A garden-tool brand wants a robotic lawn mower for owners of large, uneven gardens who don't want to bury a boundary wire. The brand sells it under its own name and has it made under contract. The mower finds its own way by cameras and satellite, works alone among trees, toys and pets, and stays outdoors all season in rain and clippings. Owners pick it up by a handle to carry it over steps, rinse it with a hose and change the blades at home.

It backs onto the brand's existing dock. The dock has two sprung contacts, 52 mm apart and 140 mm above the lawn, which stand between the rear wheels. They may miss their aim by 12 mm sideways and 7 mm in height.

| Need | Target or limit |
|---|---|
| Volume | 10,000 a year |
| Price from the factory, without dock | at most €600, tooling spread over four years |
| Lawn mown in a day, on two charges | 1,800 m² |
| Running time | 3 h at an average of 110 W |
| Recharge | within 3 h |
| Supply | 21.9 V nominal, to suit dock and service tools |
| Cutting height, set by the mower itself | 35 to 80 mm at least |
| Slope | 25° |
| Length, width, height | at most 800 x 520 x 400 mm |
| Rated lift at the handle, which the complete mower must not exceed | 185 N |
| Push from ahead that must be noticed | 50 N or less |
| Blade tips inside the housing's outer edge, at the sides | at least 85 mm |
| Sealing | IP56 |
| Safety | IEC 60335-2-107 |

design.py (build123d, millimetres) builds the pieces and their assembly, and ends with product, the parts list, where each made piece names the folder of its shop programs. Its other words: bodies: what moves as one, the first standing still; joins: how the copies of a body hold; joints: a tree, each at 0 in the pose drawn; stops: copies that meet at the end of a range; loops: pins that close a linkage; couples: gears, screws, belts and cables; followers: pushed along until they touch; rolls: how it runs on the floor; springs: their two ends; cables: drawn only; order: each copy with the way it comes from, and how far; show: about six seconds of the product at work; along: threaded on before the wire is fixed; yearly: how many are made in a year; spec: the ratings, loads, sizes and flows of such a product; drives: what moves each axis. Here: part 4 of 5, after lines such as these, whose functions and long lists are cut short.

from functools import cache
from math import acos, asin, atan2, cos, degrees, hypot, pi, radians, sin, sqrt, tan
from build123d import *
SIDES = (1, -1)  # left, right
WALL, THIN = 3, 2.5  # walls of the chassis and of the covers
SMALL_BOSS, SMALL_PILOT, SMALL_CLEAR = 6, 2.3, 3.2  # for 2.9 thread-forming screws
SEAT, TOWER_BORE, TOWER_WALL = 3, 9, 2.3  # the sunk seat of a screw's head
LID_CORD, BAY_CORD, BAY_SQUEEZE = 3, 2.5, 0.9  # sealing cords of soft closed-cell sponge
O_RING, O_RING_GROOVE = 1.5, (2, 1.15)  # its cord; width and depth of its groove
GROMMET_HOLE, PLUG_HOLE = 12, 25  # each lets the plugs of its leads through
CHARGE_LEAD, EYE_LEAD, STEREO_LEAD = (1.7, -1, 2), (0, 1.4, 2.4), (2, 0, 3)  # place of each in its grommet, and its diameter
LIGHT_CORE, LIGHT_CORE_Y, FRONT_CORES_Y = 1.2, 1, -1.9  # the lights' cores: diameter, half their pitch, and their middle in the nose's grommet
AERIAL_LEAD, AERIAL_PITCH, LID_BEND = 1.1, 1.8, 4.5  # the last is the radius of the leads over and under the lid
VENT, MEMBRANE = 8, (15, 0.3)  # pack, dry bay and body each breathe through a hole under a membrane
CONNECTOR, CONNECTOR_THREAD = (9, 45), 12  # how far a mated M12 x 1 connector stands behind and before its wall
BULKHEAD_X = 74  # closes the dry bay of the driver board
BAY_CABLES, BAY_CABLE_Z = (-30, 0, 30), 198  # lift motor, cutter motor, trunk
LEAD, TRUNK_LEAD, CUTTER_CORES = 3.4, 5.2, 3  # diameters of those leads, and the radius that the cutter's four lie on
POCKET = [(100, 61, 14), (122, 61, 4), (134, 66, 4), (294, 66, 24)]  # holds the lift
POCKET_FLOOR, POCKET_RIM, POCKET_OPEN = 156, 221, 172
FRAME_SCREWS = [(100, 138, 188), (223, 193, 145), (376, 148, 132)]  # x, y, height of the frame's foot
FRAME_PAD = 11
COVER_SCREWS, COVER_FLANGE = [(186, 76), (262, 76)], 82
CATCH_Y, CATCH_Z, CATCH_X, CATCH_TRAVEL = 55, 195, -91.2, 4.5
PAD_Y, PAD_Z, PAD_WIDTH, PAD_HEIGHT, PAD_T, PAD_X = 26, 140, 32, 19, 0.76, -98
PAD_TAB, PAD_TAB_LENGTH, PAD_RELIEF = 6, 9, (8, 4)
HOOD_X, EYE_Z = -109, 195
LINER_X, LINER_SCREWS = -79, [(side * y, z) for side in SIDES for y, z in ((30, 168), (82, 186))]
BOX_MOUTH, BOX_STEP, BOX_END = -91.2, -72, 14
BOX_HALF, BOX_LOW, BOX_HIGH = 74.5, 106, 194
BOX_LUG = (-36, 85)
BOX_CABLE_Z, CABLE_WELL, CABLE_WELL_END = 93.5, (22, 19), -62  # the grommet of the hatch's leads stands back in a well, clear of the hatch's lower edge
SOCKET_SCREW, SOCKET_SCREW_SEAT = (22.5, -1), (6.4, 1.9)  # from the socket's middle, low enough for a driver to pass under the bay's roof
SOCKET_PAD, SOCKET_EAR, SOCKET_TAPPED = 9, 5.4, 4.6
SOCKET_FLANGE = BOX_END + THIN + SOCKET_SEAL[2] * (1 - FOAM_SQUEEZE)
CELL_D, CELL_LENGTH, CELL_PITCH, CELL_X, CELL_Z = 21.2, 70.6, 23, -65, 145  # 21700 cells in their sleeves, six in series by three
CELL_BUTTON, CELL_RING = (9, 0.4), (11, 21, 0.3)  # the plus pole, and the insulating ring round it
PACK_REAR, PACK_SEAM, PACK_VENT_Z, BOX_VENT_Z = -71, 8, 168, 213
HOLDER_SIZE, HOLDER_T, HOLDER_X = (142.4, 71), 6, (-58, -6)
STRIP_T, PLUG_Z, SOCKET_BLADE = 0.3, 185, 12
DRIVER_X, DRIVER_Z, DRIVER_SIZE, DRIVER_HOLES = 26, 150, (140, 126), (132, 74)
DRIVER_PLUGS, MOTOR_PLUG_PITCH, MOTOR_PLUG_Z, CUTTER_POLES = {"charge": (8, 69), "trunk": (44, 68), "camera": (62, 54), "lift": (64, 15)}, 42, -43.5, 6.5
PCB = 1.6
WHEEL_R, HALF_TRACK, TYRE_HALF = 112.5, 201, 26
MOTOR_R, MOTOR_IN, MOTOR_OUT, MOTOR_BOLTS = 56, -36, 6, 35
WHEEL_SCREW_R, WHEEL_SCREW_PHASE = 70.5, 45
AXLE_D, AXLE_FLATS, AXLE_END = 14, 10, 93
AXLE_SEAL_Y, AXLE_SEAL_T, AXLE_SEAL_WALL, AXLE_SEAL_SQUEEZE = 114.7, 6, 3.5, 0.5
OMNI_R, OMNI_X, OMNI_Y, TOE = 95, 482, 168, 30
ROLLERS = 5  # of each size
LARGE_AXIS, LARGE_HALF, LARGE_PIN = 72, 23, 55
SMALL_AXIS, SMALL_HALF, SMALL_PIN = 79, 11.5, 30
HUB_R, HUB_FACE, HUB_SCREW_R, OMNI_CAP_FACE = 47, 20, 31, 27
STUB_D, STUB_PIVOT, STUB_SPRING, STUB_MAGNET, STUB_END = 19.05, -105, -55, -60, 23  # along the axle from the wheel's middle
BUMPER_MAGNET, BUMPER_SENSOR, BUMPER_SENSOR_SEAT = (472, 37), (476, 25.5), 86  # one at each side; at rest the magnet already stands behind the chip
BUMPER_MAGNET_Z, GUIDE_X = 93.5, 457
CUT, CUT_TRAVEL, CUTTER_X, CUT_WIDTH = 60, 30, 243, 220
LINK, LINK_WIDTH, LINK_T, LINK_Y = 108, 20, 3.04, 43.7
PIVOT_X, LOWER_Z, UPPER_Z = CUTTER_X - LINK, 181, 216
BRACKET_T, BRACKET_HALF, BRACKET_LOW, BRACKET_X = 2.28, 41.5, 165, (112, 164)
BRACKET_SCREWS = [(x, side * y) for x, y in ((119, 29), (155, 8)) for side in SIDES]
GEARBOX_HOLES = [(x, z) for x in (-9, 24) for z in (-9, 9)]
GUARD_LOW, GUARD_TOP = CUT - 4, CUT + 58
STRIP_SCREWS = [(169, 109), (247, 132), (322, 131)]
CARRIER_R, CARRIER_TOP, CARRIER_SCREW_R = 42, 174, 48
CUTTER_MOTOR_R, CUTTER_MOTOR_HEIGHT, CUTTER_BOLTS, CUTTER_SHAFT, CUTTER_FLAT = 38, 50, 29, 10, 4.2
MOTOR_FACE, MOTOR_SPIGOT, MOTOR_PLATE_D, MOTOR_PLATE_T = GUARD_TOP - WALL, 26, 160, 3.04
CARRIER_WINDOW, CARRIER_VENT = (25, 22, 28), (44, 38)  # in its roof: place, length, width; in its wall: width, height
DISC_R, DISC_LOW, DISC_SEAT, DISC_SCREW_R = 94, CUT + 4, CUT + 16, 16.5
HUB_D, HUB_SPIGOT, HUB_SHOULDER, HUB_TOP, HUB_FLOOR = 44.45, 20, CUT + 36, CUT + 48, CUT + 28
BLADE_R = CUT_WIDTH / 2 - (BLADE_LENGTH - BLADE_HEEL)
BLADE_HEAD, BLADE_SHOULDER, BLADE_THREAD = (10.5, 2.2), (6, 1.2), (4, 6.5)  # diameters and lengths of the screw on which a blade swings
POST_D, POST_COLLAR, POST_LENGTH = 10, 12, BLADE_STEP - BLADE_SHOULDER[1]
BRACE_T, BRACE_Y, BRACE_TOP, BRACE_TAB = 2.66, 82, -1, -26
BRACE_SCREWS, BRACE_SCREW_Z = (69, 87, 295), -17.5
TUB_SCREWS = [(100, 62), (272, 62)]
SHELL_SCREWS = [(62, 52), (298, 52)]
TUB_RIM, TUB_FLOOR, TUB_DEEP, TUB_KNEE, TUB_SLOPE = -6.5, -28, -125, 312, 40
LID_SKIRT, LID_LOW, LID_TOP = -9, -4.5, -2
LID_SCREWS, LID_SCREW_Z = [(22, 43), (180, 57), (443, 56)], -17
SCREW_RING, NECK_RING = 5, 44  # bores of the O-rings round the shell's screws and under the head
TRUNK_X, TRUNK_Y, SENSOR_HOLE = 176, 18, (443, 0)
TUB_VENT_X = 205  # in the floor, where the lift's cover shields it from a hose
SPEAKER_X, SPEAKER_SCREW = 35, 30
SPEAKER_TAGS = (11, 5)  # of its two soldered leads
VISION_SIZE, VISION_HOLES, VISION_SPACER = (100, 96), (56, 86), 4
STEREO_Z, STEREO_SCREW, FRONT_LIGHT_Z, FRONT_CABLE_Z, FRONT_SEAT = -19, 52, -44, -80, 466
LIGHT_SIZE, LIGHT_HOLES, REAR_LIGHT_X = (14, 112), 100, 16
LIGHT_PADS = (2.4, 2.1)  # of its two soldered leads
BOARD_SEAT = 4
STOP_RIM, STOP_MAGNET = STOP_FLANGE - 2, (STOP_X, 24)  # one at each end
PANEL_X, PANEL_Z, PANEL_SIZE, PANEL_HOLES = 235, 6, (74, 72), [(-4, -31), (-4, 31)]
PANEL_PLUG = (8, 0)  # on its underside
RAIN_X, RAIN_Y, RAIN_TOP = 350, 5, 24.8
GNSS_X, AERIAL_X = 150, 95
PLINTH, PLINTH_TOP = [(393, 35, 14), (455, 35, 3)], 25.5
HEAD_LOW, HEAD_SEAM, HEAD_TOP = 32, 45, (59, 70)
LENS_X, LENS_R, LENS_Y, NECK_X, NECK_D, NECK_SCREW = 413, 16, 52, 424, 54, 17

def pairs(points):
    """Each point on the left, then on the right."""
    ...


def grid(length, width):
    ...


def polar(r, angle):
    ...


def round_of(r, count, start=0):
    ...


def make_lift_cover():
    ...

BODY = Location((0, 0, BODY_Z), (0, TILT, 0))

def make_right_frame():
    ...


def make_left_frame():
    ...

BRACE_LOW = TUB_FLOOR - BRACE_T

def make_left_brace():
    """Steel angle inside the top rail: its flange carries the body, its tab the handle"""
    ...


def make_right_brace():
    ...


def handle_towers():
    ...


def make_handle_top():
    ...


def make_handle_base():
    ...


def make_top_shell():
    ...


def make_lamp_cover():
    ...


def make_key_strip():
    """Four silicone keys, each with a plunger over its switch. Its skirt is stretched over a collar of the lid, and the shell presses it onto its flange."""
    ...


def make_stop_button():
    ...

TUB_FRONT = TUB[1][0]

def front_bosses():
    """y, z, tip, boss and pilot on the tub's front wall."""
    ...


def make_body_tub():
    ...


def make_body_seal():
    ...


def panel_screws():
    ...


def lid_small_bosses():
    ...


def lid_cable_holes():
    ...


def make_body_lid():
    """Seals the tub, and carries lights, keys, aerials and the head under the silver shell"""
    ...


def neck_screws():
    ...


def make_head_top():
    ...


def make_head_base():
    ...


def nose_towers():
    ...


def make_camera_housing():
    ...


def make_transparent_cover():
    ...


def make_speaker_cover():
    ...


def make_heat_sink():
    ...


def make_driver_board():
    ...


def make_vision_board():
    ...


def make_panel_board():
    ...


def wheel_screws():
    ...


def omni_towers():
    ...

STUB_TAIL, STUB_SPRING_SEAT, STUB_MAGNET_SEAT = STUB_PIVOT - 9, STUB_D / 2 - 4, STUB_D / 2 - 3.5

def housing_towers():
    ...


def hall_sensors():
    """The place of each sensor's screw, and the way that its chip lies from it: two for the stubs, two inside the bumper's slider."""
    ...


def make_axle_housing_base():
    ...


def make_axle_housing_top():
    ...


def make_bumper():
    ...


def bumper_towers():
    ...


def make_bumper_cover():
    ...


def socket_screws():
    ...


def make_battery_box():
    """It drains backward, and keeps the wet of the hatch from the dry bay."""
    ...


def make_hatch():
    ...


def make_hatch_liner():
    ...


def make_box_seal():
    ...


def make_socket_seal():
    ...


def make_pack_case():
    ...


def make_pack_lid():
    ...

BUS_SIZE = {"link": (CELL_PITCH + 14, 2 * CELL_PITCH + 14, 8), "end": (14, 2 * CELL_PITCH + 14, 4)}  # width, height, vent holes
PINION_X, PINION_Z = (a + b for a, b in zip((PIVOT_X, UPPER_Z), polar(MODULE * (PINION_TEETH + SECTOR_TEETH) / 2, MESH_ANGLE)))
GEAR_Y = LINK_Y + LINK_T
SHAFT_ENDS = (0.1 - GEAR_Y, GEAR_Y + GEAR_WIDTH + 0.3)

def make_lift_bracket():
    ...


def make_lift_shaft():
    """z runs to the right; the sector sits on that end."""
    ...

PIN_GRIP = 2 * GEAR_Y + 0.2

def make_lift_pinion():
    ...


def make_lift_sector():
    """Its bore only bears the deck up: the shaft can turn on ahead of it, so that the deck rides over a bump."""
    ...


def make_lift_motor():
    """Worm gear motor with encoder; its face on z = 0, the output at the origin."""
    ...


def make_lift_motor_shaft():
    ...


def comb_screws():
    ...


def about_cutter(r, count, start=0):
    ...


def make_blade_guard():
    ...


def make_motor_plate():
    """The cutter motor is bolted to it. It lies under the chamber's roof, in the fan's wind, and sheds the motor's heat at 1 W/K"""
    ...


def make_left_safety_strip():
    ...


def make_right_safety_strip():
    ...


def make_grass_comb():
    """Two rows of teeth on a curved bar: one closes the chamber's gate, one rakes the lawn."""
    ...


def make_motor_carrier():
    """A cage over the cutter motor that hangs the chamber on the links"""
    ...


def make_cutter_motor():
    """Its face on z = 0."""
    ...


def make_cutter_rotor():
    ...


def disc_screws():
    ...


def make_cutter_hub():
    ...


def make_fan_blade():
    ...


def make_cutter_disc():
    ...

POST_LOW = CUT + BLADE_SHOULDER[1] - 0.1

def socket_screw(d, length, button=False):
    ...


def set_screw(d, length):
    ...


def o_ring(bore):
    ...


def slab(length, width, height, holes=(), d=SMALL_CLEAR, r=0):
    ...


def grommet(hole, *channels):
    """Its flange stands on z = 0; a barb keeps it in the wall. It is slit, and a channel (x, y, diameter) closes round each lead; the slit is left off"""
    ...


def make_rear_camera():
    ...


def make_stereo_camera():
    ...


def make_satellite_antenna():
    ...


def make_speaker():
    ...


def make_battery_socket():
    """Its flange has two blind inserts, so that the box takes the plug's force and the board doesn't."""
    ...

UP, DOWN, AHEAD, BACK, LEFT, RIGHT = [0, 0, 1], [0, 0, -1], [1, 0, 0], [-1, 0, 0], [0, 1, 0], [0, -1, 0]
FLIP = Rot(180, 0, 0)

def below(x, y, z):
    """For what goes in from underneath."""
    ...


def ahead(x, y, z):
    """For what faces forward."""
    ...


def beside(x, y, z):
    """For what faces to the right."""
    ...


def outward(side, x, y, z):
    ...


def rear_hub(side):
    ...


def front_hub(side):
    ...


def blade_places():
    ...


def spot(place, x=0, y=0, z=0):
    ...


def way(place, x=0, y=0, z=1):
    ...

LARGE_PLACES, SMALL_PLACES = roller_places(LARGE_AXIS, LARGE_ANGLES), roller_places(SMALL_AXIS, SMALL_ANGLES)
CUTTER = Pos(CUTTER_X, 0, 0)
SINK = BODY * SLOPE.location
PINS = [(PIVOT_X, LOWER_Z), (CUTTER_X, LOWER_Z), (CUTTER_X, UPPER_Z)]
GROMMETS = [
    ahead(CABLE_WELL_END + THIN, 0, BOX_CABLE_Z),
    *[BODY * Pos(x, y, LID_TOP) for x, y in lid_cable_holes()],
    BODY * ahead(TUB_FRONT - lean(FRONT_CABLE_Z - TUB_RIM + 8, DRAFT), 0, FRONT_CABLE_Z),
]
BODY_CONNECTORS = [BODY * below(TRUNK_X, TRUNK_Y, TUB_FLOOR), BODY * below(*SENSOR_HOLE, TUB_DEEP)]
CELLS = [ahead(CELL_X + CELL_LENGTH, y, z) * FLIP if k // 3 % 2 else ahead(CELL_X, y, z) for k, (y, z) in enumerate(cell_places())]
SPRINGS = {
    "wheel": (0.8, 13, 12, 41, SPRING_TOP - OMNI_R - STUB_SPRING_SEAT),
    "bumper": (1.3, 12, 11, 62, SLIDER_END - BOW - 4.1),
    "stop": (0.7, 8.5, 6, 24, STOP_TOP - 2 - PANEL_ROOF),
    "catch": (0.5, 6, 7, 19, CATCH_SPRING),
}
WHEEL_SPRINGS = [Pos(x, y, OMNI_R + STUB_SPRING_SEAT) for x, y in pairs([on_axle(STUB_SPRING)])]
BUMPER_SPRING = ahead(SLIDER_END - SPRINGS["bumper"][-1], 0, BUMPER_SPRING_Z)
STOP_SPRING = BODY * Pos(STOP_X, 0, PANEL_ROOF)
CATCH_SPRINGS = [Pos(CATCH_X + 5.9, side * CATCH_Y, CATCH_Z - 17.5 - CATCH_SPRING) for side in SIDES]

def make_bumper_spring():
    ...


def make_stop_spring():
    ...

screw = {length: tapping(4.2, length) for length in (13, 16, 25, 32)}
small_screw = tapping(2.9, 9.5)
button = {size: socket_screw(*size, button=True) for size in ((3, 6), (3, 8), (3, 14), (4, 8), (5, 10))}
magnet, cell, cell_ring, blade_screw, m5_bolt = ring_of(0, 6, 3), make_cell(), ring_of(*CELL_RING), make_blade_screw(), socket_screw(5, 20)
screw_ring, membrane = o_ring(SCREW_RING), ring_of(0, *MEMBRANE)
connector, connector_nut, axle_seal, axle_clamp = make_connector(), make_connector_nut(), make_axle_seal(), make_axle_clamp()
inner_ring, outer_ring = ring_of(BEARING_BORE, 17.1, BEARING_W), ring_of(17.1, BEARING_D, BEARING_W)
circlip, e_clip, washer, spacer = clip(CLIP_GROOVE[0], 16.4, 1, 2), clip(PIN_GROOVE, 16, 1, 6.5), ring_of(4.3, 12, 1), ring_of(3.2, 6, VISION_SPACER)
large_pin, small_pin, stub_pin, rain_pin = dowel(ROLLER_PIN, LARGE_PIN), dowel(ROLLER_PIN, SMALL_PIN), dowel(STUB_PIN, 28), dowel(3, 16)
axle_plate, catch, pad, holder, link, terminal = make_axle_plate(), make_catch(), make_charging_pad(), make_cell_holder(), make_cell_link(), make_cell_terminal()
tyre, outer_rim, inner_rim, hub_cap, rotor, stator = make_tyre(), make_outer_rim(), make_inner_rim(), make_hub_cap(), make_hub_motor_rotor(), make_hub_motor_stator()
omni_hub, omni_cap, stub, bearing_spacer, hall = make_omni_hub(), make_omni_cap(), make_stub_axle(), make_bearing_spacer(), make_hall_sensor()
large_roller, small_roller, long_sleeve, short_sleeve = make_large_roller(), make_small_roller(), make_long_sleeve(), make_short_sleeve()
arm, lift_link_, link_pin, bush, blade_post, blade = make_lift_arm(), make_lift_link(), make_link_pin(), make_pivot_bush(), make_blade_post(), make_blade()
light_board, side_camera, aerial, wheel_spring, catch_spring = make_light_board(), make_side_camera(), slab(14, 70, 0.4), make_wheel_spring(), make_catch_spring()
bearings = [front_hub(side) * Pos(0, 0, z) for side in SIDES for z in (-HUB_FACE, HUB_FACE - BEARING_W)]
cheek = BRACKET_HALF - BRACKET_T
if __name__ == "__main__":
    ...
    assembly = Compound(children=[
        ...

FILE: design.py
        GROMMETS[2] * grommet(GROMMET_HOLE, *[(0, k * AERIAL_PITCH, AERIAL_LEAD) for k in (-1, 0, 1)]),  # Aerial grommet-1
        GROMMETS[3] * grommet(GROMMET_HOLE, STEREO_LEAD, *[(FRONT_CORES_Y + side * LIGHT_CORE_Y, 0, LIGHT_CORE) for side in SIDES]),  # Nose grommet-1
        Pos() * make_left_frame(),  # Left frame-1
        Pos() * make_right_frame(),  # Right frame-1
        *[below(x, y, z - FRAME_PAD - SEAT) * screw[25] for x, y, z in pairs(FRAME_SCREWS)],  # Frame screw
        BODY * make_left_brace(),  # Left brace-1
        BODY * make_right_brace(),  # Right brace-1
        *[BODY * outward(side, x, BRACE_Y - BRACE_T, BRACE_SCREW_Z) * FLIP * screw[13] for side in SIDES for x in BRACE_SCREWS],  # Brace screw
        BODY * make_handle_top(),  # Handle top-1
        BODY * make_handle_base(),  # Handle base-1
        *[BODY * below(x, y, top - SEAT) * screw[16] for x, y, top, _ in handle_towers()],  # Handle screw
        BODY * make_body_tub(),  # Body tub-1
        *[BODY * below(x, y, BRACE_LOW) * screw[13] for x, y in pairs(TUB_SCREWS)],  # Tub screw
        *[place * connector for place in BODY_CONNECTORS],  # Body connector
        BODY * make_body_seal(),  # Body seal-1
        BODY * make_body_lid(),  # Body lid-1
        *[BODY * below(x, y, LID_SCREW_Z - SEAT) * screw[13] for x, y in pairs(LID_SCREWS)],  # Lid screw
        BODY * make_top_shell(),  # Top shell-1
        *[BODY * below(x, y, LID_LOW - SEAT) * screw[16] for x, y in pairs(SHELL_SCREWS)],  # Shell screw
        *[BODY * Pos(x, y, LID_LOW - O_RING_GROOVE[1] / 2) * screw_ring for x, y in pairs(SHELL_SCREWS)],  # Screw O-ring
        BODY * make_lamp_cover(),  # Lamp cover-1
        BODY * make_key_strip(),  # Key strip-1
        BODY * make_stop_button(),  # Stop button-1
        STOP_SPRING * make_stop_spring(),  # Stop spring-1
        *[BODY * Pos(x, y, STOP_RIM) * magnet for x, y in pairs([STOP_MAGNET])],  # Stop magnet
        BODY * Pos(PANEL_X, 0, PANEL_Z) * make_panel_board(),  # Panel board-1
        *[BODY * below(x, y, PANEL_Z) * small_screw for x, y in panel_screws()],  # Panel screw
        BODY * Pos(REAR_LIGHT_X, 0, BOARD_SEAT) * light_board,  # Light board-1
        BODY * Pos(FRONT_SEAT, 0, FRONT_LIGHT_Z) * Rot(0, 90, 0) * light_board,  # Light board-2
        BODY * Pos(GNSS_X, 0, BOARD_SEAT) * make_satellite_antenna(),  # Satellite antenna-1
        *[BODY * Pos(AERIAL_X + dx, 0, LID_TOP) * aerial for dx in (-22, 0)],  # Film antenna
        *[BODY * Pos(x, y, BOARD_SEAT + PCB) * small_screw for x, y in lid_small_bosses()],  # Lid board screw
        *[BODY * Pos(RAIN_X, side * RAIN_Y, RAIN_TOP - 13) * rain_pin for side in SIDES],  # Rain pin
        BODY * Pos(NECK_X, 0, PLINTH_TOP - O_RING_GROOVE[1] / 2) * o_ring(NECK_RING),  # Neck O-ring-1
        BODY * make_head_base(),  # Head base-1
        BODY * make_head_top(),  # Head top-1
        *[BODY * outward(side, LENS_X, LENS_Y, HEAD_SEAM) * side_camera for side in SIDES],  # Side camera
        *[BODY * below(x, 0, PLINTH_TOP - THIN) * screw[32] for x in neck_screws()],  # Head screw
        BODY * ahead(FRONT_SEAT, 0, STEREO_Z) * make_stereo_camera(),  # Stereo camera-1
        *[BODY * ahead(FRONT_SEAT + PCB, y, z) * small_screw for y, z, _, d, _ in front_bosses() if d == SMALL_BOSS],  # Front board screw
        BODY * make_camera_housing(),  # Camera housing-1
        BODY * make_transparent_cover(),  # Transparent cover-1
        *[BODY * ahead(top + SEAT, y, z) * screw[16] for y, z, top, _ in nose_towers()],  # Nose screw
        BODY * Pos(SPEAKER_X, 0, TUB_FLOOR + THIN) * make_speaker(),  # Speaker-1
        BODY * Pos(SPEAKER_X, 0, TUB_FLOOR - 2) * make_speaker_cover(),  # Speaker cover-1
        *[BODY * below(SPEAKER_X, side * SPEAKER_SCREW, TUB_FLOOR - 2) * screw[13] for side in SIDES],  # Speaker screw
        SINK * make_heat_sink(),  # Heat sink-1
        SINK * slab(30, 30, 1.8),  # Thermal pad-1
        SINK * Pos(0, 0, 1.8) * slab(40, 55, THIN + VISION_SPACER - 1.8, r=3),  # Compute module-1
        SINK * Pos(0, 0, THIN + VISION_SPACER) * make_vision_board(),  # Vision board-1
        *[SINK * Pos(x, y, THIN) * spacer for x, y in grid(*VISION_HOLES)],  # Board spacer
        *[SINK * Pos(x, y, THIN + VISION_SPACER + PCB) * button[3, 14] for x, y in grid(*VISION_HOLES)],  # Sink screw
        Pos() * make_battery_box(),  # Battery box-1
        *[Pos(x, y, BOX_LOW - THIN + WALL + 0.02) * screw[16] for x, y in pairs([BOX_LUG])],  # Box screw
        ahead(BOX_END, 0, PLUG_Z) * make_battery_socket(),  # Battery socket-1
        *[ahead(BOX_END + SOCKET_SCREW_SEAT[1], y, z) * FLIP * button[3, 6] for y, z in socket_screws()],  # Socket screw
        ahead(DRIVER_X, 0, DRIVER_Z) * make_driver_board(),  # Driver board-1
        *[ahead(DRIVER_X + PCB, y, DRIVER_Z + z) * small_screw for y, z in grid(*DRIVER_HOLES)],  # Driver board screw
        Pos() * make_box_seal(),  # Box seal-1
        ahead(BOX_END + THIN, 0, PLUG_Z) * make_socket_seal(),  # Socket seal-1
        Pos() * make_hatch(),  # Hatch-1
        Pos() * make_hatch_liner(),  # Hatch liner-1
        *[ahead(LINER_X + 2, y, z) * small_screw for y, z in LINER_SCREWS],  # Liner screw
        *[Pos(0, side * CATCH_Y, 0) * catch for side in SIDES],  # Catch
        *[place * catch_spring for place in CATCH_SPRINGS],  # Catch spring
        *[ahead(PAD_X, side * PAD_Y, PAD_Z) * pad for side in SIDES],  # Charging pad
        ahead(HOOD_X + THIN, 0, EYE_Z) * FLIP * make_rear_camera(),  # Rear camera-1
        Pos() * make_pack_case(),  # Pack case-1
        ahead(PACK_REAR - 0.4, 0, BOX_LOW + 22) * slab(60, 25, 0.4, r=5),  # Pull tab-1
        ahead(PACK_REAR - MEMBRANE[1], 0, PACK_VENT_Z) * membrane,  # Vent membrane-1
        ahead(BOX_STEP - MEMBRANE[1], 0, BOX_VENT_Z) * membrane,  # Vent membrane-2
        BODY * Pos(TUB_VENT_X, 0, TUB_FLOOR + THIN) * membrane,  # Vent membrane-3
        Pos() * make_pack_lid(),  # Pack lid-1
        *[place * holder for place in (ahead(HOLDER_X[0] + HOLDER_T, 0, CELL_Z) * FLIP, ahead(HOLDER_X[1], 0, CELL_Z))],  # Cell holder
        *[place * cell for place in CELLS],  # Cell
        *[place * Pos(0, 0, CELL_LENGTH - CELL_BUTTON[1]) * cell_ring for place in CELLS],  # Cell insulator
        *[ahead(CELL_X + (CELL_LENGTH if k % 2 else -STRIP_T), k * CELL_PITCH, CELL_Z) * link for k in (-2, 0, 2, -1, 1)],  # Cell link
        *[ahead(CELL_X + CELL_LENGTH, side * 2.5 * CELL_PITCH, CELL_Z) * terminal for side in SIDES],  # Cell terminal
        Pos(sum(HOLDER_X) / 2 + 3, 0, CELL_Z + HOLDER_SIZE[1] / 2) * slab(60, 100, 8, r=2),  # Battery management board-1
        ahead(PACK_SEAM, 0, PLUG_Z) * slab(25.9, 7.9, 12.8),  # Battery plug-1
        *[rear_hub(side) * stator for side in SIDES],  # Hub motor stator
        *[outward(side, 0, AXLE_SEAL_Y, WHEEL_R) * axle_seal for side in SIDES],  # Axle seal
        *[rear_hub(side) * rotor for side in SIDES],  # Hub motor rotor
        *[rear_hub(side) * outer_rim for side in SIDES],  # Outer rim
        *[rear_hub(side) * inner_rim for side in SIDES],  # Inner rim
        *[beside(0, side * HALF_TRACK, WHEEL_R) * tyre for side in SIDES],  # Tyre
        *[rear_hub(side) * hub_cap for side in SIDES],  # Hub cap
        *[rear_hub(side) * Pos(x, y, MOTOR_OUT + WALL) * button[5, 10] for side in SIDES for x, y in round_of(MOTOR_BOLTS, 4, WHEEL_SCREW_PHASE)],  # Rim bolt
        *[rear_hub(side) * below(x, y, MOTOR_OUT - SEAT) * screw[16] for side in SIDES for x, y in wheel_screws()],  # Rim screw
        Pos() * make_axle_housing_base(),  # Axle housing base-1
        Pos() * make_axle_housing_top(),  # Axle housing top-1
        *[below(x, y, top - SEAT) * screw[16] for x, y, top, _ in housing_towers()],  # Housing screw
        *[Pos(x, y, z) * Rot(0, 0, turn) * hall for x, y, z, turn in hall_sensors()],  # Hall sensor
        *[Pos(x, y, z + PCB) * small_screw for x, y, z, _ in hall_sensors()],  # Sensor screw
        *[front_hub(side) * stub for side in SIDES],  # Stub axle
        *[front_hub(side) * ahead(-14, 0, STUB_PIVOT) * stub_pin for side in SIDES],  # Stub pin
        *[front_hub(side) * ahead(-side * (STUB_MAGNET_SEAT + 1.5) - 1.5, 0, STUB_MAGNET) * magnet for side in SIDES],  # Stub magnet
        *[place * wheel_spring for place in WHEEL_SPRINGS],  # Wheel spring
        *[place * inner_ring for place in bearings],  # Bearing inner ring
        *[place * outer_ring for place in bearings],  # Bearing outer ring
        *[front_hub(side) * bearing_spacer for side in SIDES],  # Bearing spacer
        *[front_hub(side) * Pos(0, 0, HUB_FACE + 0.15) * circlip for side in SIDES],  # Circlip
        *[front_hub(side) * Rot(0, turn, 0) * omni_hub for side in SIDES for turn in (180, 0)],  # Omni hub
        *[front_hub(side) * omni_cap for side in SIDES],  # Omni cap
        *[front_hub(side) * below(x, y, -SEAT) * screw[16] for side in SIDES for x, y, *_ in omni_towers()],  # Omni screw
        *[place * large_roller for place in LARGE_PLACES],  # Large roller
        *[place * long_sleeve for place in LARGE_PLACES],  # Long sleeve
        *[place * Pos(0, 0, -LARGE_PIN / 2) * large_pin for place in LARGE_PLACES],  # Long roller pin
        *[place * small_roller for place in SMALL_PLACES],  # Small roller
        *[place * short_sleeve for place in SMALL_PLACES],  # Short sleeve
        *[place * Pos(0, 0, -SMALL_PIN / 2) * small_pin for place in SMALL_PLACES],  # Short roller pin
        Pos() * make_bumper(),  # Bumper-1
        Pos() * make_bumper_cover(),  # Bumper cover-1
        *[below(x, y, top - SEAT) * screw[16] for x, y, top, _ in bumper_towers()],  # Bumper screw
        *[Pos(x, y, BUMPER_MAGNET_Z) * magnet for x, y in pairs([BUMPER_MAGNET])],  # Bumper magnet
        BUMPER_SPRING * make_bumper_spring(),  # Bumper spring-1
        Pos() * make_lift_cover(),  # Lift cover-1
        *[Pos(x, y, POCKET_RIM + WALL) * screw[16] for x, y in pairs(COVER_SCREWS)],  # Cover screw
        Pos() * make_lift_bracket(),  # Lift bracket-1
        *[Pos(x, y, BRACKET_LOW + BRACKET_T) * screw[13] for x, y in BRACKET_SCREWS],  # Bracket screw
        *[outward(side, PIVOT_X, BRACKET_HALF, z) * bush for side in SIDES for z in (LOWER_Z, UPPER_Z)],  # Pivot bush
        beside(PINION_X, -cheek, PINION_Z) * make_lift_motor(),  # Lift motor-1
        beside(PINION_X, -cheek, PINION_Z) * make_lift_motor_shaft(),  # Lift motor shaft-1
        *[beside(PINION_X + x, -BRACKET_HALF, PINION_Z + z) * button[3, 8] for x, z in GEARBOX_HOLES],  # Lift motor screw
        beside(PINION_X, -GEAR_Y, PINION_Z) * make_lift_pinion(),  # Lift pinion-1
        beside(PIVOT_X, -GEAR_Y, UPPER_Z) * make_lift_sector(),  # Lift sector-1
        beside(PIVOT_X, 0, UPPER_Z) * make_lift_shaft(),  # Lift shaft-1
        *[beside(PIVOT_X, y, UPPER_Z) * arm for y in (GEAR_Y, -LINK_Y)],  # Lift arm
        *[beside(PIVOT_X, y, LOWER_Z) * lift_link_ for y in (GEAR_Y, -LINK_Y)],  # Lift link
        *[outward(side, PIVOT_X, y, UPPER_Z) * washer for side, y in zip(SIDES, (GEAR_Y, SHAFT_ENDS[1]))],  # Shaft washer
        *[outward(side, PIVOT_X, y + 1, UPPER_Z) * button[4, 8] for side, y in zip(SIDES, (GEAR_Y, SHAFT_ENDS[1]))],  # Shaft screw
        *[beside(x, PIN_GRIP / 2, z) * link_pin for x, z in PINS],  # Link pin
        *[beside(x, -PIN_GRIP / 2 - 0.025, z) * Rot(0, 0, -90) * e_clip for x, z in PINS],  # E-clip
        Pos() * make_motor_carrier(),  # Motor carrier-1
        *[place * Pos(0, 0, -THIN) * connector_nut for place in BODY_CONNECTORS],  # Connector nut
        Pos() * make_blade_guard(),  # Blade guard-1
        CUTTER * Pos(0, 0, MOTOR_FACE - MOTOR_PLATE_T) * make_motor_plate(),  # Motor plate-1
        *[below(x, y, MOTOR_FACE - MOTOR_PLATE_T) * screw[16] for x, y in about_cutter(CARRIER_SCREW_R, 4, 45)],  # Carrier screw
        Pos() * make_left_safety_strip(),  # Left safety strip-1
        Pos() * make_right_safety_strip(),  # Right safety strip-1
        Pos() * make_grass_comb(),  # Grass comb-1
        *[below(x, y, GUARD_LOW - WALL) * screw[16] for x, y in pairs(STRIP_SCREWS) + comb_screws()],  # Strip screw
        Pos(CUTTER_X, 0, MOTOR_FACE) * make_cutter_motor(),  # Cutter motor-1
        Pos(CUTTER_X, 0, MOTOR_FACE) * make_cutter_rotor(),  # Cutter rotor-1
        *[below(x, y, MOTOR_FACE - MOTOR_PLATE_T) * button[5, 10] for x, y in about_cutter(CUTTER_BOLTS, 4)],  # Cutter motor bolt
        CUTTER * make_cutter_hub(),  # Cutter hub-1
        CUTTER * ahead(CUTTER_FLAT + 16, 0, (HUB_SHOULDER + HUB_TOP) / 2) * set_screw(5, 16),  # Hub set screw-1
        CUTTER * below(0, 0, DISC_SEAT) * m5_bolt,  # Hub bolt-1
        CUTTER * make_fan_blade(),  # Fan blade-1
        CUTTER * make_cutter_disc(),  # Cutter disc-1
        *[CUTTER * below(x, y, DISC_SEAT) * socket_screw(4, 30) for x, y in disc_screws()],  # Disc bolt
        *[Pos(x, y, POST_LOW) * blade_post for x, y in about_cutter(BLADE_R, 3)],  # Blade post
        *[place * blade for place in blade_places()],  # Blade
        *[Pos(x, y, POST_LOW) * end * blade_screw for end in (FLIP, Pos(0, 0, POST_LENGTH)) for x, y in about_cutter(BLADE_R, 3)],  # Blade screw
    ])


# ---------------------------------------------------------------- product

CHARCOAL, SLATE, BLACK, STAINLESS = "#3b3c43 plastic", "#4b4c55 plastic", "#1d1d21 plastic", "stainless steel"
BAY_GLANDS, LID_GLANDS = ["Lift grommet-1", "Cutter grommet-1", "Trunk grommet-1"], ["Light grommet-1", "Aerial grommet-1"]
HANDS, POLES = ("left", "right"), ("#b02820 plastic", "black rubber")


def made(material, finish, *names):
    return {name: {"folder": name.lower().replace(" ", "_"), "material": material, "finish": finish} for name in names}


def bought(what, *names, **more):
    return {name: {"bought": what, **more} for name in names}


def tapped(d, pitch, places, mouth, end):
    return [{"male": False, "d": d, "pitch": pitch, "from": [round(x, 3), round(y, 3), mouth], "to": [round(x, 3), round(y, 3), end]} for x, y in places]


def copies(name, count, first=1):
    return [f"{name}-{first + k}" for k in range(count)]


def of_side(i, **counts):
    """The copies on the left (0) or on the right (1), from their count a side."""
    return [copy for name, count in counts.items() for copy in copies(name.replace("_", " "), count, i * count + 1)]


def put(names, source=None, travel=60):
    step = {"put": [names] if isinstance(names, str) else names}
    return {**step, "from": source, "travel": travel} if source else step


def group(name, *steps):
    return {"group": name, "steps": list(steps)}


def hinge(name, on, at, axis, **more):
    return {"name": name, "type": "hinge", "on": on, "moves": name, "at": at, "axis": axis, **more}


def slide(name, on, at, axis, travel, **more):
    return {**hinge(name, on, at, axis, **more), "type": "slide", "range": [0, travel]}


def spring(copy, place, kind, start, end):
    return {"copy": copy, "from": [start, spot(place)], "to": [end, spot(place, z=SPRINGS[kind][-1])]}


def cable(d, *points, finish="black rubber", on="frame"):
    """Each point is x, y, z and, if the cable is tied to another body there, that body."""
    places = [Vector(*p[:3]) for p in points]
    runs = [b - a for a, b in zip(places, places[1:])]
    ways = [runs[0], *[a.normalized() * b.length + b.normalized() * a.length for a, b in zip(runs, runs[1:])], runs[-1]]
    through = [[p[3] if len(p) > 3 else on, [round(v, 2) for v in p[:3]], [round(v, 3) for v in w.normalized()]] for p, w in zip(points, ways)]
    return {"d": d, "finish": finish, "through": through}


def in_body(*points):
    return [spot(BODY, *p) for p in points]


def on_vision(x, y, rise=8):
    return spot(SINK, x, y, THIN + VISION_SPACER + PCB + rise)


def on_driver(y, z, rise=10):
    return DRIVER_X + PCB + rise, y, DRIVER_Z + z


def shifted(points, x=0, y=0, z=0):
    return [(p[0] + x, p[1] + y, p[2] + z, *p[3:]) for p in points]


def on_side(side, *points):
    return [(x, side * y, *rest) for x, y, *rest in points]


def down_to(x, y, rise=6):
    """From under the lid, down to a socket of the vision board."""
    return on_vision(x - 9, y, rise + 7), on_vision(x, y, rise)


def two_cores(start, *points, spread=0.65):
    *run, end = points
    return [cable(LIGHT_CORE, *shifted([start], y=side * spread), *shifted(run, y=side * LIGHT_CORE_Y), *shifted([end], y=side * 0.65), finish=finish) for side, finish in zip(SIDES, POLES)]


def bundle(cores, *points):
    """The ways of leads that run side by side: each core is so far beside and over the middle."""
    places, side, ways = [Vector(*p[:3]) for p in points], Vector(0, 1, 0), [[] for _ in cores]
    for k, (place, point) in enumerate(zip(places, points)):
        along = (places[min(k + 1, len(places) - 1)] - places[max(k - 1, 0)]).normalized()
        side = (side - along * side.dot(along)).normalized()
        for run, (u, v) in zip(ways, cores):
            run.append((*(place + side * u + along.cross(side) * v), *point[3:]))
    return ways


def hall_socket(y):
    return on_driver(y + 8, -11, 23), on_driver(y + 8, -1.5, 15), on_driver(y + 8, 0, 7)


def into_plug(name, height):
    """Up the driver board, and into one of its plugs."""
    y, z = DRIVER_PLUGS[name]
    return on_driver(y, z - 12, height + 10), on_driver(y, z - 2.5, height + 6), on_driver(y, z, height)


def from_hatch(y, z):
    """Through the grommet of the battery box, under the pack and round the driver board."""
    run = [(BOX_STEP - 3, 0, BOX_CABLE_Z + 0.5), (CABLE_WELL_END - 4, 0, BOX_CABLE_Z), (CABLE_WELL_END + 6, 0, BOX_CABLE_Z), (0, 8, 93), (40, 18, 93), (55, 21, 116), (48, 19, 166)]
    return shifted(run, 0, y, z)


def through_bulkhead(y):
    return [(x, y, BAY_CABLE_Z) for x in (BULKHEAD_X - 7, BULKHEAD_X + 3, POCKET[0][0], PIVOT_X)]


def through_lid(x, y, way=1):
    """In a bow from behind (1) or from ahead (-1), straight down through a grommet of the lid, and forward under it."""
    bow = [polar(LID_BEND, angle) for angle in (0, 30, 60, 90)]
    over = [(x - way * (LID_BEND - u), y, LID_TOP + 1.5 + v) for u, v in reversed(bow)]
    return [*over, (x, y, LID_LOW), *[(x + LID_BEND - u, y, LID_LOW - 3 - v) for u, v in bow]]

def wiring():
    """Every way is a hole, a grommet or a gap between the pieces. The bows in the dry bay let the leads be plugged with the upper chassis held up,
    and those under the body let its two plugs be drawn out and mated before it is set down"""
    pad_tab, cell_face = PAD_X + PAD_TAB_LENGTH, CELL_X + CELL_LENGTH + STRIP_T
    terminal_top, guard_z = CELL_Z + BUS_SIZE["end"][1] / 2, CELL_Z + HOLDER_SIZE[1] / 2 + 4
    guard_ends = sum(HOLDER_X) / 2 - 27, sum(HOLDER_X) / 2 + 33
    lift_y, cutter_y, trunk_y = BAY_CABLES
    leads = []

    for side, finish in zip(SIDES, POLES):
        # Pack: terminals to the protection board, and on to the plug, plus on the right
        leads.append(cable(3, *on_side(-side, (cell_face + 1.5, 57.5, terminal_top - 9), (cell_face + 1.5, 55, terminal_top + 1), (7, 46, guard_z - 1), (guard_ends[1], 34, guard_z)), finish=finish, on="battery"))
        leads.append(cable(3, *on_side(-side, (guard_ends[1], 9, PLUG_Z), (PACK_SEAM, 9, PLUG_Z)), finish=finish, on="battery"))
        # Charging pads, each with a loop that lets the hatch fold down
        loop = [(-87, 35, 132), (-86, 46, 121), (-86, 35, 109), (-86, 19, 109), (-85, 8, 106), (-82, 3, 98)]
        start = on_side(side, *[(*p, "hatch") for p in [(pad_tab, PAD_Y, PAD_Z - PAD_HEIGHT / 2), *loop]])
        y, z, d = CHARGE_LEAD
        leads.append(cable(d, *start, *from_hatch(side * y, z), *shifted(into_plug("charge", 16), y=side * 2.5), finish=finish))
        # Wheel motors, out of their hollow axles
        loop = on_side(side, (0, 160, WHEEL_R), (0, AXLE_END + 10, WHEEL_R), (0, AXLE_END + 2, WHEEL_R), (1.1, 89.3, WHEEL_R), (7.4, 82, WHEEL_R), (15, 80, WHEEL_R), (26, 80, WHEEL_R), (42, 79, 111), (60, 61, 108), (46, 43, 106.5))
        leads.append(cable(4.4, *shifted(loop, z=-1.2), on_driver(side * MOTOR_PLUG_PITCH, MOTOR_PLUG_Z - 1, 12)))
        leads.append(cable(2, *shifted(loop[:-2], z=2.3), (53, side * 66, 122), *hall_socket(side * MOTOR_PLUG_PITCH)))
        # Side cameras, down the neck
        neck = on_side(side, (LENS_X, 30, HEAD_SEAM), (LENS_X + 1, 13, HEAD_SEAM - 1), (NECK_X, 3, 33), (NECK_X, 2, 19), (NECK_X, 2 + side * 2, -40))
        leads.append(cable(3, *in_body(*neck), on_vision(44, 2 + side * 6, 18), on_vision(44, 2 + side * 6, 6)))
        # Rain pins
        leads.append(cable(1.2, *in_body(*on_side(side, (RAIN_X, RAIN_Y, RAIN_TOP - 13), (RAIN_X, RAIN_Y, -4))), on_vision(-28, side - 20, 16), on_vision(-28, side - 20, 6), finish=finish))

    # Balance leads; the gauge's bus and the thermistor
    for k in range(-2, 3):
        strip, end, out = (cell_face, guard_ends[1], 1) if k % 2 else (CELL_X - STRIP_T, guard_ends[0], -1)
        x, y = strip + out * 0.5, k * CELL_PITCH
        leads.append(cable(1, (x, y, terminal_top - 3), (x, y, guard_z - 5), (x - out * 1.6, y, guard_z - 1), (end, y, guard_z + 1), on="battery"))
    leads.append(cable(2.4, (guard_ends[1], 0, PLUG_Z), (PACK_SEAM, 0, PLUG_Z), on="battery"))

    # Rear camera, with such a loop under the liner
    loop = [(-85, 0, EYE_Z - 9), (-85, 0, 165), (-84, 7, 153), (-82, 25, 147), (-81, 36, 134), (-81, 25, 121), (-83, 12, 117), (-85, 4, 109), (-82, 1, 99)]
    y, z, d = EYE_LEAD
    leads.append(cable(d, *[(*p, "hatch") for p in [(HOOD_X + THIN + 14, 0, EYE_Z), *loop]], *from_hatch(y, z)[:-1], (46, 36, 160), *into_plug("camera", 7)))

    # The cutter motor's own leads, unbroken: three phases, and one for its Hall sensors and thermistor
    window = CUTTER_X - CARRIER_WINDOW[0]
    bow = [(59, -14, 113), (60, -33, 123), (59, -46, 143), (56, -40, 166), (50, -19, 176), (49, -4, 185), (56, cutter_y, 195)]
    arch = [(158, 0, 192), (178, 0, 203), (190, 0, 219, "deck"), (207, 0, 222, "deck"), (window, 0, 205, "deck"), (window, 0, MOTOR_FACE + CUTTER_MOTOR_HEIGHT - 3, "deck")]
    *phases, signals = bundle(round_of(CUTTER_CORES, 4, 135), *bow, *through_bulkhead(cutter_y), *arch)
    for k, phase in enumerate(phases, -1):
        leads.append(cable(LEAD, on_driver(k * CUTTER_POLES, MOTOR_PLUG_Z, 16), on_driver(k * CUTTER_POLES - 2.5, MOTOR_PLUG_Z + 0.5, 24), *phase))
    leads.append(cable(LEAD, on_driver(9, 0, 7), on_driver(6, -4, 18), (52, -10, 133), (55, -30, 130), *signals[2:]))

    # Lift motor
    to_lift = [on_driver(*DRIVER_PLUGS["lift"], 7), (45, 61, 164), (50, 44, 158), (46, 10, 170), (50, -16, 192), (57, lift_y + 3, 197)]
    leads.append(cable(LEAD, *to_lift, *through_bulkhead(lift_y), (190, -28, 218), (218, -26, 224), (PINION_X + 65, -26, PINION_Z - 11)))

    # Trunk
    (inner, outer), (y, z) = CONNECTOR, DRIVER_PLUGS["trunk"]
    bow = [on_driver(y, z, 17), (57, y + 3, DRIVER_Z + z - 5), (62, 56, 195), (61, 63, 170), (59, 59, 152), (56, 45, 145), (52, 32, 156), (51, trunk_y, 182), (57, trunk_y, 194.5)]
    loop = [(158, 29, 207), (180, 27, 212.5), (196.5, 24, 196), (180, 21, 179.5), (163.5, TRUNK_Y, 196)]
    leads.append(cable(TRUNK_LEAD, *bow, *through_bulkhead(trunk_y), *loop, *in_body((TRUNK_X, TRUNK_Y, TUB_FLOOR - outer - 10), (TRUNK_X, TRUNK_Y, TUB_FLOOR - outer))))
    along = in_body(*[(TRUNK_X + x, TRUNK_Y, z) for x, z in ((0, TUB_FLOOR + inner), (3.5, -12.5), (15, -8.6), (30, -9))], (280, TRUNK_Y, -12))
    leads.append(cable(3, *along, on_vision(-60, 20, 12), on_vision(-44, 20, 7)))

    # Panel, rear light, speaker, aerials
    x, y = PANEL_X + PANEL_PLUG[0], PANEL_PLUG[1]
    leads.append(cable(3, *in_body((x, y, PANEL_Z - 7), (x + 3, y, -10), (x + 15, y - 3, -15), (296, -10, -14)), *down_to(-44, -4)))
    x = lid_cable_holes()[0][0]
    leads += two_cores(*in_body((REAR_LIGHT_X + LIGHT_PADS[0], 0, BOARD_SEAT + PCB), (REAR_LIGHT_X + 9, 0, 13), (x - 0.8, 0, 7), *through_lid(x, 0)[3:], (x + 14, -4, -12.5), (76, -29, -13), (100, -32, -13), (296, -32, -13)), *down_to(-44, -32), spread=LIGHT_PADS[1])
    run = [*in_body((SPEAKER_X + 22, -8, -16), (78, -35, -17), (100, -39, -17), (300, -41, -18)), on_vision(-40, -48, 14)]
    for side, finish in zip(SIDES, POLES):  # each core from its tag to its own pole of the plug
        tag = in_body((SPEAKER_X + SPEAKER_TAGS[0], side * SPEAKER_TAGS[1], -16))
        leads.append(cable(1.2, *tag, *shifted([*run, *down_to(-12 - side, -42.5, 7)], y=side * 0.65), finish=finish))
    x = lid_cable_holes()[1][0]
    feeds = (
        ((AERIAL_X - 15, -AERIAL_PITCH, LID_TOP + 0.6), (AERIAL_X, -AERIAL_PITCH, 1.5), *through_lid(x, -AERIAL_PITCH)),
        ((AERIAL_X + 7, 0, LID_TOP + 0.6), *through_lid(x, 0)),
        ((GNSS_X - 26, AERIAL_PITCH, BOARD_SEAT), *through_lid(x, AERIAL_PITCH, -1)),
    )
    for k, feed in enumerate(feeds):
        y = feed[-1][1]
        leads.append(cable(AERIAL_LEAD, *in_body(*feed, (x + 16, y - 5, -12), (170, y - 24, -10.5), (300, y - 24, -10.5)), on_vision(-30, y - 27, 22), *down_to(2 + 8 * k, -36, 2)))

    # Stereo camera and front light, through the tub's front wall
    front, (y, _, d) = [(TUB_FRONT + x, 0, FRONT_CABLE_Z) for x in (3, 0, -6, -9)], STEREO_LEAD
    bow = [(FRONT_SEAT, 0, STEREO_Z), (462.5, 0, -29), (462.5, 0, -50), (471, 0, -63), (472, 0, -71), (468, 0, -77.7)]
    leads.append(cable(d, *in_body(*shifted(bow + front, y=y)), on_vision(48, 16, 20), on_vision(44, 20, 6)))
    leads += two_cores(*in_body((FRONT_SEAT + PCB, 0, FRONT_LIGHT_Z - LIGHT_PADS[0]), (478, -2, -54), (475, -2, -74), *shifted(front, y=FRONT_CORES_Y)), on_vision(48, -26, 20), on_vision(44, -32, 6), spread=LIGHT_PADS[1])

    # Hall sensors of the front axle
    leads.append(cable(3, on_vision(44, -18, 6), on_vision(47, -16, 17), *in_body((SENSOR_HOLE[0] - 1, -3, -104), (*SENSOR_HOLE, TUB_DEEP + inner))))
    tip_x, _, tip_z = spot(BODY, *SENSOR_HOLE, TUB_DEEP - outer)
    for x, y, z, turn in hall_sensors():
        side, (chip_x, chip_y) = 1 if y > 0 else -1, polar(11, turn)
        if z == BUMPER_SENSOR_SEAT:
            dx, end = 1.1, (x, y + side * 8, z + 3.4)
            run = [(426, 30, 100), (434, 58, 110), (441, 62, 122), (445, 44, 126), (445, 18, 122), (456, 5, 116), (464, 3, 106), (466, 7, 98), (473, 22, 95)]
        else:
            dx, end = -1.1, (x + chip_x, y + chip_y, z + 4.5)
            run = [(418, 26, 97), (410, 42, 95), (413, 66, 98), (422, 67, 116), (435, 79, 120), (x + chip_x - 2, abs(y + chip_y) - 4, 108)]
        leads.append(cable(2, *on_side(side, (tip_x + dx, 1.1, tip_z), (tip_x + dx, 3.5, tip_z - 6), (tip_x + dx, 12, tip_z - 9.5), *run), end))
    return leads


def driven(distance):
    """The omni wheels stand toed in: they take the share of the way that lies in their plane, and their rollers the rest."""
    return {"roll": distance, **{f"{hand} omni": round(degrees(distance * cos(radians(TOE)) / OMNI_R), 1) for hand in HANDS}}


ROLLER_KINDS = (("Large roller", "Long sleeve", "Long roller pin", LARGE_PLACES), ("Small roller", "Short sleeve", "Short roller pin", SMALL_PLACES))
ROLLER_SETS = [(HANDS[k // ROLLERS], *[f"{name}-{k + 1}" for name in names], place) for *names, places in ROLLER_KINDS for k, place in enumerate(places)]
CONNECTOR_SHANK = [{"male": True, "d": CONNECTOR_THREAD, "pitch": 1, "from": [0, 0, -1], "to": [0, 0, -CONNECTOR[0]]}]
SOCKET_INSERTS = tapped(3, 0.5, [(y, z - PLUG_Z) for y, z in socket_screws()], *[round(SOCKET_FLANGE - BOX_END + depth, 2) for depth in (0, SOCKET_TAPPED)])
BLADE_SHANK = [{"male": True, "d": BLADE_THREAD[0], "pitch": 0.7, "from": [0, 0, 0], "to": [0, 0, -BLADE_THREAD[1]]}]
BODY_UP, BODY_DOWN, BODY_AHEAD = way(BODY), way(BODY, z=-1), way(BODY, 1, 0, 0)


def rear_wheel_steps(i):
    out, back = (LEFT, RIGHT) if i == 0 else (RIGHT, LEFT)
    return group(
        f"{HANDS[i]} wheel",
        put(of_side(i, Hub_motor_stator=1, Hub_motor_rotor=1)),
        put(of_side(i, Outer_rim=1), out),
        put(of_side(i, Rim_bolt=4), out),
        put(of_side(i, Tyre=1), back, 150),
        put(of_side(i, Inner_rim=1), back, 150),
        put(of_side(i, Hub_cap=1), out),
        put(of_side(i, Rim_screw=4, Axle_seal=1), back),
    )


def front_wheel_steps(i):
    hand, hub = HANDS[i], front_hub(SIDES[i])
    out, back = way(hub), way(hub, z=-1)
    rollers = [row for row in ROLLER_SETS if row[0] == hand]
    inner, outer = (of_side(i, Bearing_inner_ring=2, Bearing_outer_ring=2)[k::2] for k in (0, 1))
    return [
        *[group(barrel.lower(), put(barrel), put(sleeve_, way(place)), put(pin, way(place), 70)) for _, barrel, sleeve_, pin, place in rollers],
        group(
            f"{hand} omni",
            put(f"Omni hub-{2 * i + 1}"),
            *[put("@" + barrel.lower(), out) for _, barrel, *_ in rollers],
            put(f"Omni hub-{2 * i + 2}", out),
            put(inner, back),
            put(of_side(i, Bearing_spacer=1), out),
            put(outer, out),
        ),
        group(
            f"{hand} stub",
            put(of_side(i, Stub_axle=1)),
            put(of_side(i, Stub_pin=1, Stub_magnet=1), way(hub, -SIDES[i], 0, 0)),
            put(f"@{hand} omni", out),
            put(of_side(i, Circlip=1), out),
            put(of_side(i, Omni_cap=1), out),
            put(of_side(i, Omni_screw=ROLLERS), back),
        ),
    ]


product = {
    "name": "Robotic lawn mower",
    "yearly": 10000,
    "pieces": {
        **made("PC-ABS", CHARCOAL, "Lower chassis", "Upper chassis", "Hatch", "Head base", "Head top", "Camera housing", "Bumper", "Bumper cover"),
        **made("PC-ABS", BLACK, "Body tub", "Body lid", "Lift cover", "Battery box", "Hatch liner", "Catch", "Speaker cover"),
        **made("PC-ABS V0", BLACK, "Pack case", "Pack lid", "Cell holder"),
        **made("PA6-GF30", SLATE, "Left frame", "Right frame", "Handle top", "Handle base", "Outer rim", "Inner rim"),
        **made("PA6-GF30", CHARCOAL, "Axle housing base", "Axle housing top", "Omni hub", "Motor carrier", "Cutter disc", "Fan blade", "Grass comb"),
        **made("PP-GF30", CHARCOAL, "Left guard rail", "Right guard rail", "Grass blocker", "Blade guard", "Left safety strip", "Right safety strip"),
        **made("ASA", "#b4b4bc paint", "Top shell"),
        **made("ASA", "#5d5e68 plastic", "Hub cap"),
        **made("ASA", SLATE, "Omni cap"),
        **made("ASA", "#e0504c plastic", "Stop button"),
        **made("PC", "#d4d4dc plastic", "Lamp cover"),
        **made("PC", "clear", "Transparent cover"),
        **made("silicone", "#bcbcc6 plastic", "Key strip"),
        **made("rubber EPDM", "#3c3d43 plastic", "Tyre"),
        **made("TPU", "#44454c plastic", "Large roller", "Small roller"),
        **made("acetal (POM)", BLACK, "Long sleeve", "Short sleeve", "Pivot bush"),
        **made("foam", "black rubber", "Socket seal"),
        **made("rubber EPDM", "black rubber", "Axle seal"),
        **made("structural steel S355", "zinc steel", "Axle plate", "Axle clamp", "Lift arm"),
        **made("steel DC01", "zinc steel", "Lift bracket", "Lift link"),
        **made("structural steel S355", "#1d1d21 paint", "Left brace", "Right brace"),
        **made("stainless steel 303", STAINLESS, "Stub axle", "Lift shaft", "Blade post", "Bearing spacer"),
        **made("cold-heading steel C10C", "zinc steel", "Link pin"),
        **made("sintered stainless steel", STAINLESS, "Lift pinion", "Lift sector"),
        **made("aluminium 6061-T6", "aluminium", "Cutter hub"),
        **made("aluminium 5052-H32", "aluminium", "Motor plate"),
        **made("aluminium 6063-T6", "black anodised aluminium", "Heat sink"),
        **made("stainless steel 420", STAINLESS, "Blade"),
        **made("brass C260", "nickel", "Charging pad"),
        **made("copper", "copper", "Cell link", "Cell terminal"),
        **made("stainless steel 304", STAINLESS, "Wheel spring", "Bumper spring", "Stop spring", "Catch spring"),
        **made("FR4", "green plastic", "Driver board", "Vision board", "Panel board", "Light board"),
        **bought("TAPPING 4.2x13", "Brace screw", "Tub screw", "Lid screw", "Speaker screw", "Bracket screw"),
        **bought("TAPPING 4.2x16", "Chassis screw", "Rail screw", "Tongue screw", "Handle screw", "Shell screw", "Box screw"),
        **bought("TAPPING 4.2x16", "Rim screw", "Housing screw", "Omni screw", "Bumper screw", "Carrier screw", "Strip screw"),
        **bought("TAPPING 4.2x16", "Cover screw", "Nose screw", finish="blackened steel"),
        **bought("TAPPING 4.2x25", "Frame screw", "Axle screw"),
        **bought("TAPPING 4.2x32", "Head screw"),
        **bought("TAPPING 2.9x9.5", "Lid board screw", "Front board screw", "Driver board screw", "Liner screw", "Sensor screw", "Panel screw"),
        # The machine screws come with a locking and sealing patch on the thread, which their names leave out
        **bought("ISO7380 M3x6", "Socket screw", finish=STAINLESS),
        **bought("ISO7380 M3x8", "Lift motor screw", finish=STAINLESS),
        **bought("ISO7380 M3x14", "Sink screw", finish=STAINLESS),
        **bought("ISO7380 M4x8", "Shaft screw", finish=STAINLESS),
        **bought("hardened shoulder screw for mower blades, M4, shoulder 6 x 1.2, head 10.5", "Blade screw", material="stainless steel 420", finish=STAINLESS, grams=2, threads=BLADE_SHANK),
        **bought("ISO7380 M5x10", "Rim bolt", "Cutter motor bolt", finish=STAINLESS),
        **bought("ISO4762 M4x30", "Disc bolt", finish=STAINLESS),
        **bought("ISO4762 M5x20", "Hub bolt", "Axle bolt", finish=STAINLESS),
        **bought("ISO4026 M5x16", "Hub set screw", finish=STAINLESS),
        **bought("ISO2338 4x55", "Long roller pin", finish=STAINLESS),
        **bought("ISO2338 4x30", "Short roller pin", finish=STAINLESS),
        **bought("ISO2338 6x28", "Stub pin", finish=STAINLESS),
        **bought("ISO2338 3x16", "Rain pin", finish=STAINLESS),
        **bought("sealed ball bearing 6001-2RS, 12 x 28 x 8", "Bearing inner ring", material="bearing steel 100Cr6", finish="steel", grams=7),
        **bought("sealed ball bearing 6001-2RS, 12 x 28 x 8", "Bearing outer ring", material="bearing steel 100Cr6", finish="steel", grams=15),
        **bought("DIN6799 8", "E-clip"),
        **bought(f"ORING {SCREW_RING}x{O_RING}", "Screw O-ring"),
        **bought(f"ORING {NECK_RING}x{O_RING}", "Neck O-ring"),
        **bought("MAGNET 6x3", "Stop magnet", "Stub magnet", "Bumper magnet"),
        **bought("circlip DIN 471, 12 x 1", "Circlip", material="stainless spring steel 301", finish=STAINLESS, grams=0.5, flexible=True),
        **bought("large washer ISO 7093, M4", "Shaft washer", material="stainless steel 304", finish=STAINLESS, grams=0.8),
        **bought("nylon spacer 6 x 3.2 x 4", "Board spacer", material="PA6", finish="white plastic", grams=0.1),
        **bought(f"split sealing grommet for a 12 mm hole, two leads of {CHARGE_LEAD[2]} and one of {EYE_LEAD[2]}", "Grommet", material="rubber EPDM", finish="black rubber", grams=1),
        **bought(f"split sealing grommet for a 12 mm hole, two leads of {LIGHT_CORE}", "Light grommet", material="rubber EPDM", finish="black rubber", grams=1),
        **bought(f"split sealing grommet for a 12 mm hole, three leads of {AERIAL_LEAD}", "Aerial grommet", material="rubber EPDM", finish="black rubber", grams=1),
        **bought(f"split sealing grommet for a 12 mm hole, two leads of {LIGHT_CORE} and one of {STEREO_LEAD[2]}", "Nose grommet", material="rubber EPDM", finish="black rubber", grams=1),
        **bought(f"split sealing grommet for a 25 mm hole, one lead of {LEAD}", "Lift grommet", material="rubber EPDM", finish="black rubber", grams=5),
        **bought(f"split sealing grommet for a 25 mm hole, four leads of {LEAD}", "Cutter grommet", material="rubber EPDM", finish="black rubber", grams=5),
        **bought(f"split sealing grommet for a 25 mm hole, one lead of {TRUNK_LEAD}", "Trunk grommet", material="rubber EPDM", finish="black rubber", grams=5),
        **bought("sealed panel connector M12, 12 poles, 1.5 A, with its plug", "Body connector", material="PA6", finish=BLACK, grams=14, threads=CONNECTOR_SHANK),
        **bought("panel nut M12 x 1, 15 across flats", "Connector nut", material="PA6", finish=BLACK, grams=0.3, threads=tapped(CONNECTOR_THREAD, 1, [(0, 0)], 0, -3)),
        **bought("self-adhesive pull tab 60 x 25", "Pull tab", material="PET", finish=BLACK, grams=1),
        **bought("pressure-relief membrane on a self-adhesive PET ring, 15 mm", "Vent membrane", material="PET", finish="white plastic", grams=0.1),
        **bought("self-adhesive insulating ring for 21700 cells, fish paper", "Cell insulator", material="card", finish="#3f7a5c plastic", grams=0.1),
        **bought(f"closed-cell EPDM sponge cord {BAY_CORD} mm", "Chassis seal", material="foam", finish="black rubber", grams=2),
        **bought(f"closed-cell EPDM sponge cord {LID_CORD} mm", "Body seal", material="foam", finish="black rubber", grams=3),
        **bought("closed-cell EPDM foam tape 5 x 4, self-adhesive", "Box seal", material="foam", finish="black rubber", grams=3),
        **bought("thermal pad 30 x 30, 6 W/mK", "Thermal pad", material="silicone", finish="grey rubber", grams=5),
        **bought("brushless hub motor 24 V 60 W, planetary 5:1, with Hall sensors", "Hub motor stator", material="steel C45", finish="zinc steel", grams=1050),
        **bought("brushless hub motor 24 V 60 W, planetary 5:1, with Hall sensors", "Hub motor rotor", material="aluminium A380", finish="aluminium", grams=950, threads=tapped(5, 0.8, round_of(MOTOR_BOLTS, 4, WHEEL_SCREW_PHASE), MOTOR_OUT, MOTOR_OUT - 9)),
        **bought("brushless cutter motor 24 V 400 W 3000 rpm, sealed, with Hall sensors, thermistor and plugs", "Cutter motor", material="aluminium A380", finish="aluminium", grams=680, threads=tapped(5, 0.8, round_of(CUTTER_BOLTS, 4), 0, 10)),
        **bought("brushless cutter motor 24 V 400 W 3000 rpm, sealed, with Hall sensors, thermistor and plugs", "Cutter rotor", material="steel C45", finish="steel", grams=290, threads=tapped(5, 0.8, [(0, 0)], HUB_FLOOR - MOTOR_FACE, HUB_FLOOR - MOTOR_FACE + 12)),
        **bought("self-locking worm gear motor 24 V 3 W 2 rpm, sealed IP66, with encoder", "Lift motor", material="zinc", finish="zinc steel", grams=160, threads=tapped(3, 0.5, GEARBOX_HOLES, 0, -7)),
        **bought("self-locking worm gear motor 24 V 3 W 2 rpm, sealed IP66, with encoder", "Lift motor shaft", material="steel C45", finish="steel", grams=10),
        **bought("lithium NCM cell 21700, 3.65 V 5.5 Ah", "Cell", material="steel DC01", finish="#2f63b8 plastic", grams=69),
        **bought("battery protection board 6S 60 A, with balancer, thermistor, fuse and SMBus gauge", "Battery management board", material="FR4", finish="green plastic", grams=55),
        **bought("sealed blade plug, 2 poles of 60 A and 4 for signals", "Battery plug", material="PA6", finish=BLACK, grams=6),
        **bought("sealed blade socket with flange, 2 poles of 60 A and 4 for signals", "Battery socket", material="PA6", finish=BLACK, grams=11, threads=SOCKET_INSERTS),
        **bought("compute module 3.3 V 6 W, with 4G, Wi-Fi, Bluetooth and RTK receiver", "Compute module", material="FR4", finish="zinc steel", grams=22),
        **bought("potted stereo camera module 5 V, USB", "Stereo camera", material="PC", finish=BLACK, grams=45),
        **bought("sealed wide-angle camera 5 V, USB", "Side camera", material="PC", finish="#77777f paint", grams=18),
        **bought("sealed rear camera 5 V, USB", "Rear camera", material="PC", finish=BLACK, grams=12),
        **bought("potted linear Hall sensor 3.3 V, 30 mV/mT", "Hall sensor", material="FR4", finish=BLACK, grams=2),
        **bought("dual-band satellite patch antenna", "Satellite antenna", material="FR4", finish="#d8cfb8 plastic", grams=70),
        **bought("self-adhesive film antenna", "Film antenna", material="PET", finish=BLACK, grams=1),
        **bought("waterproof speaker 40 mm, 8 ohm 2 W", "Speaker", material="ABS", finish=BLACK, grams=22),
    },
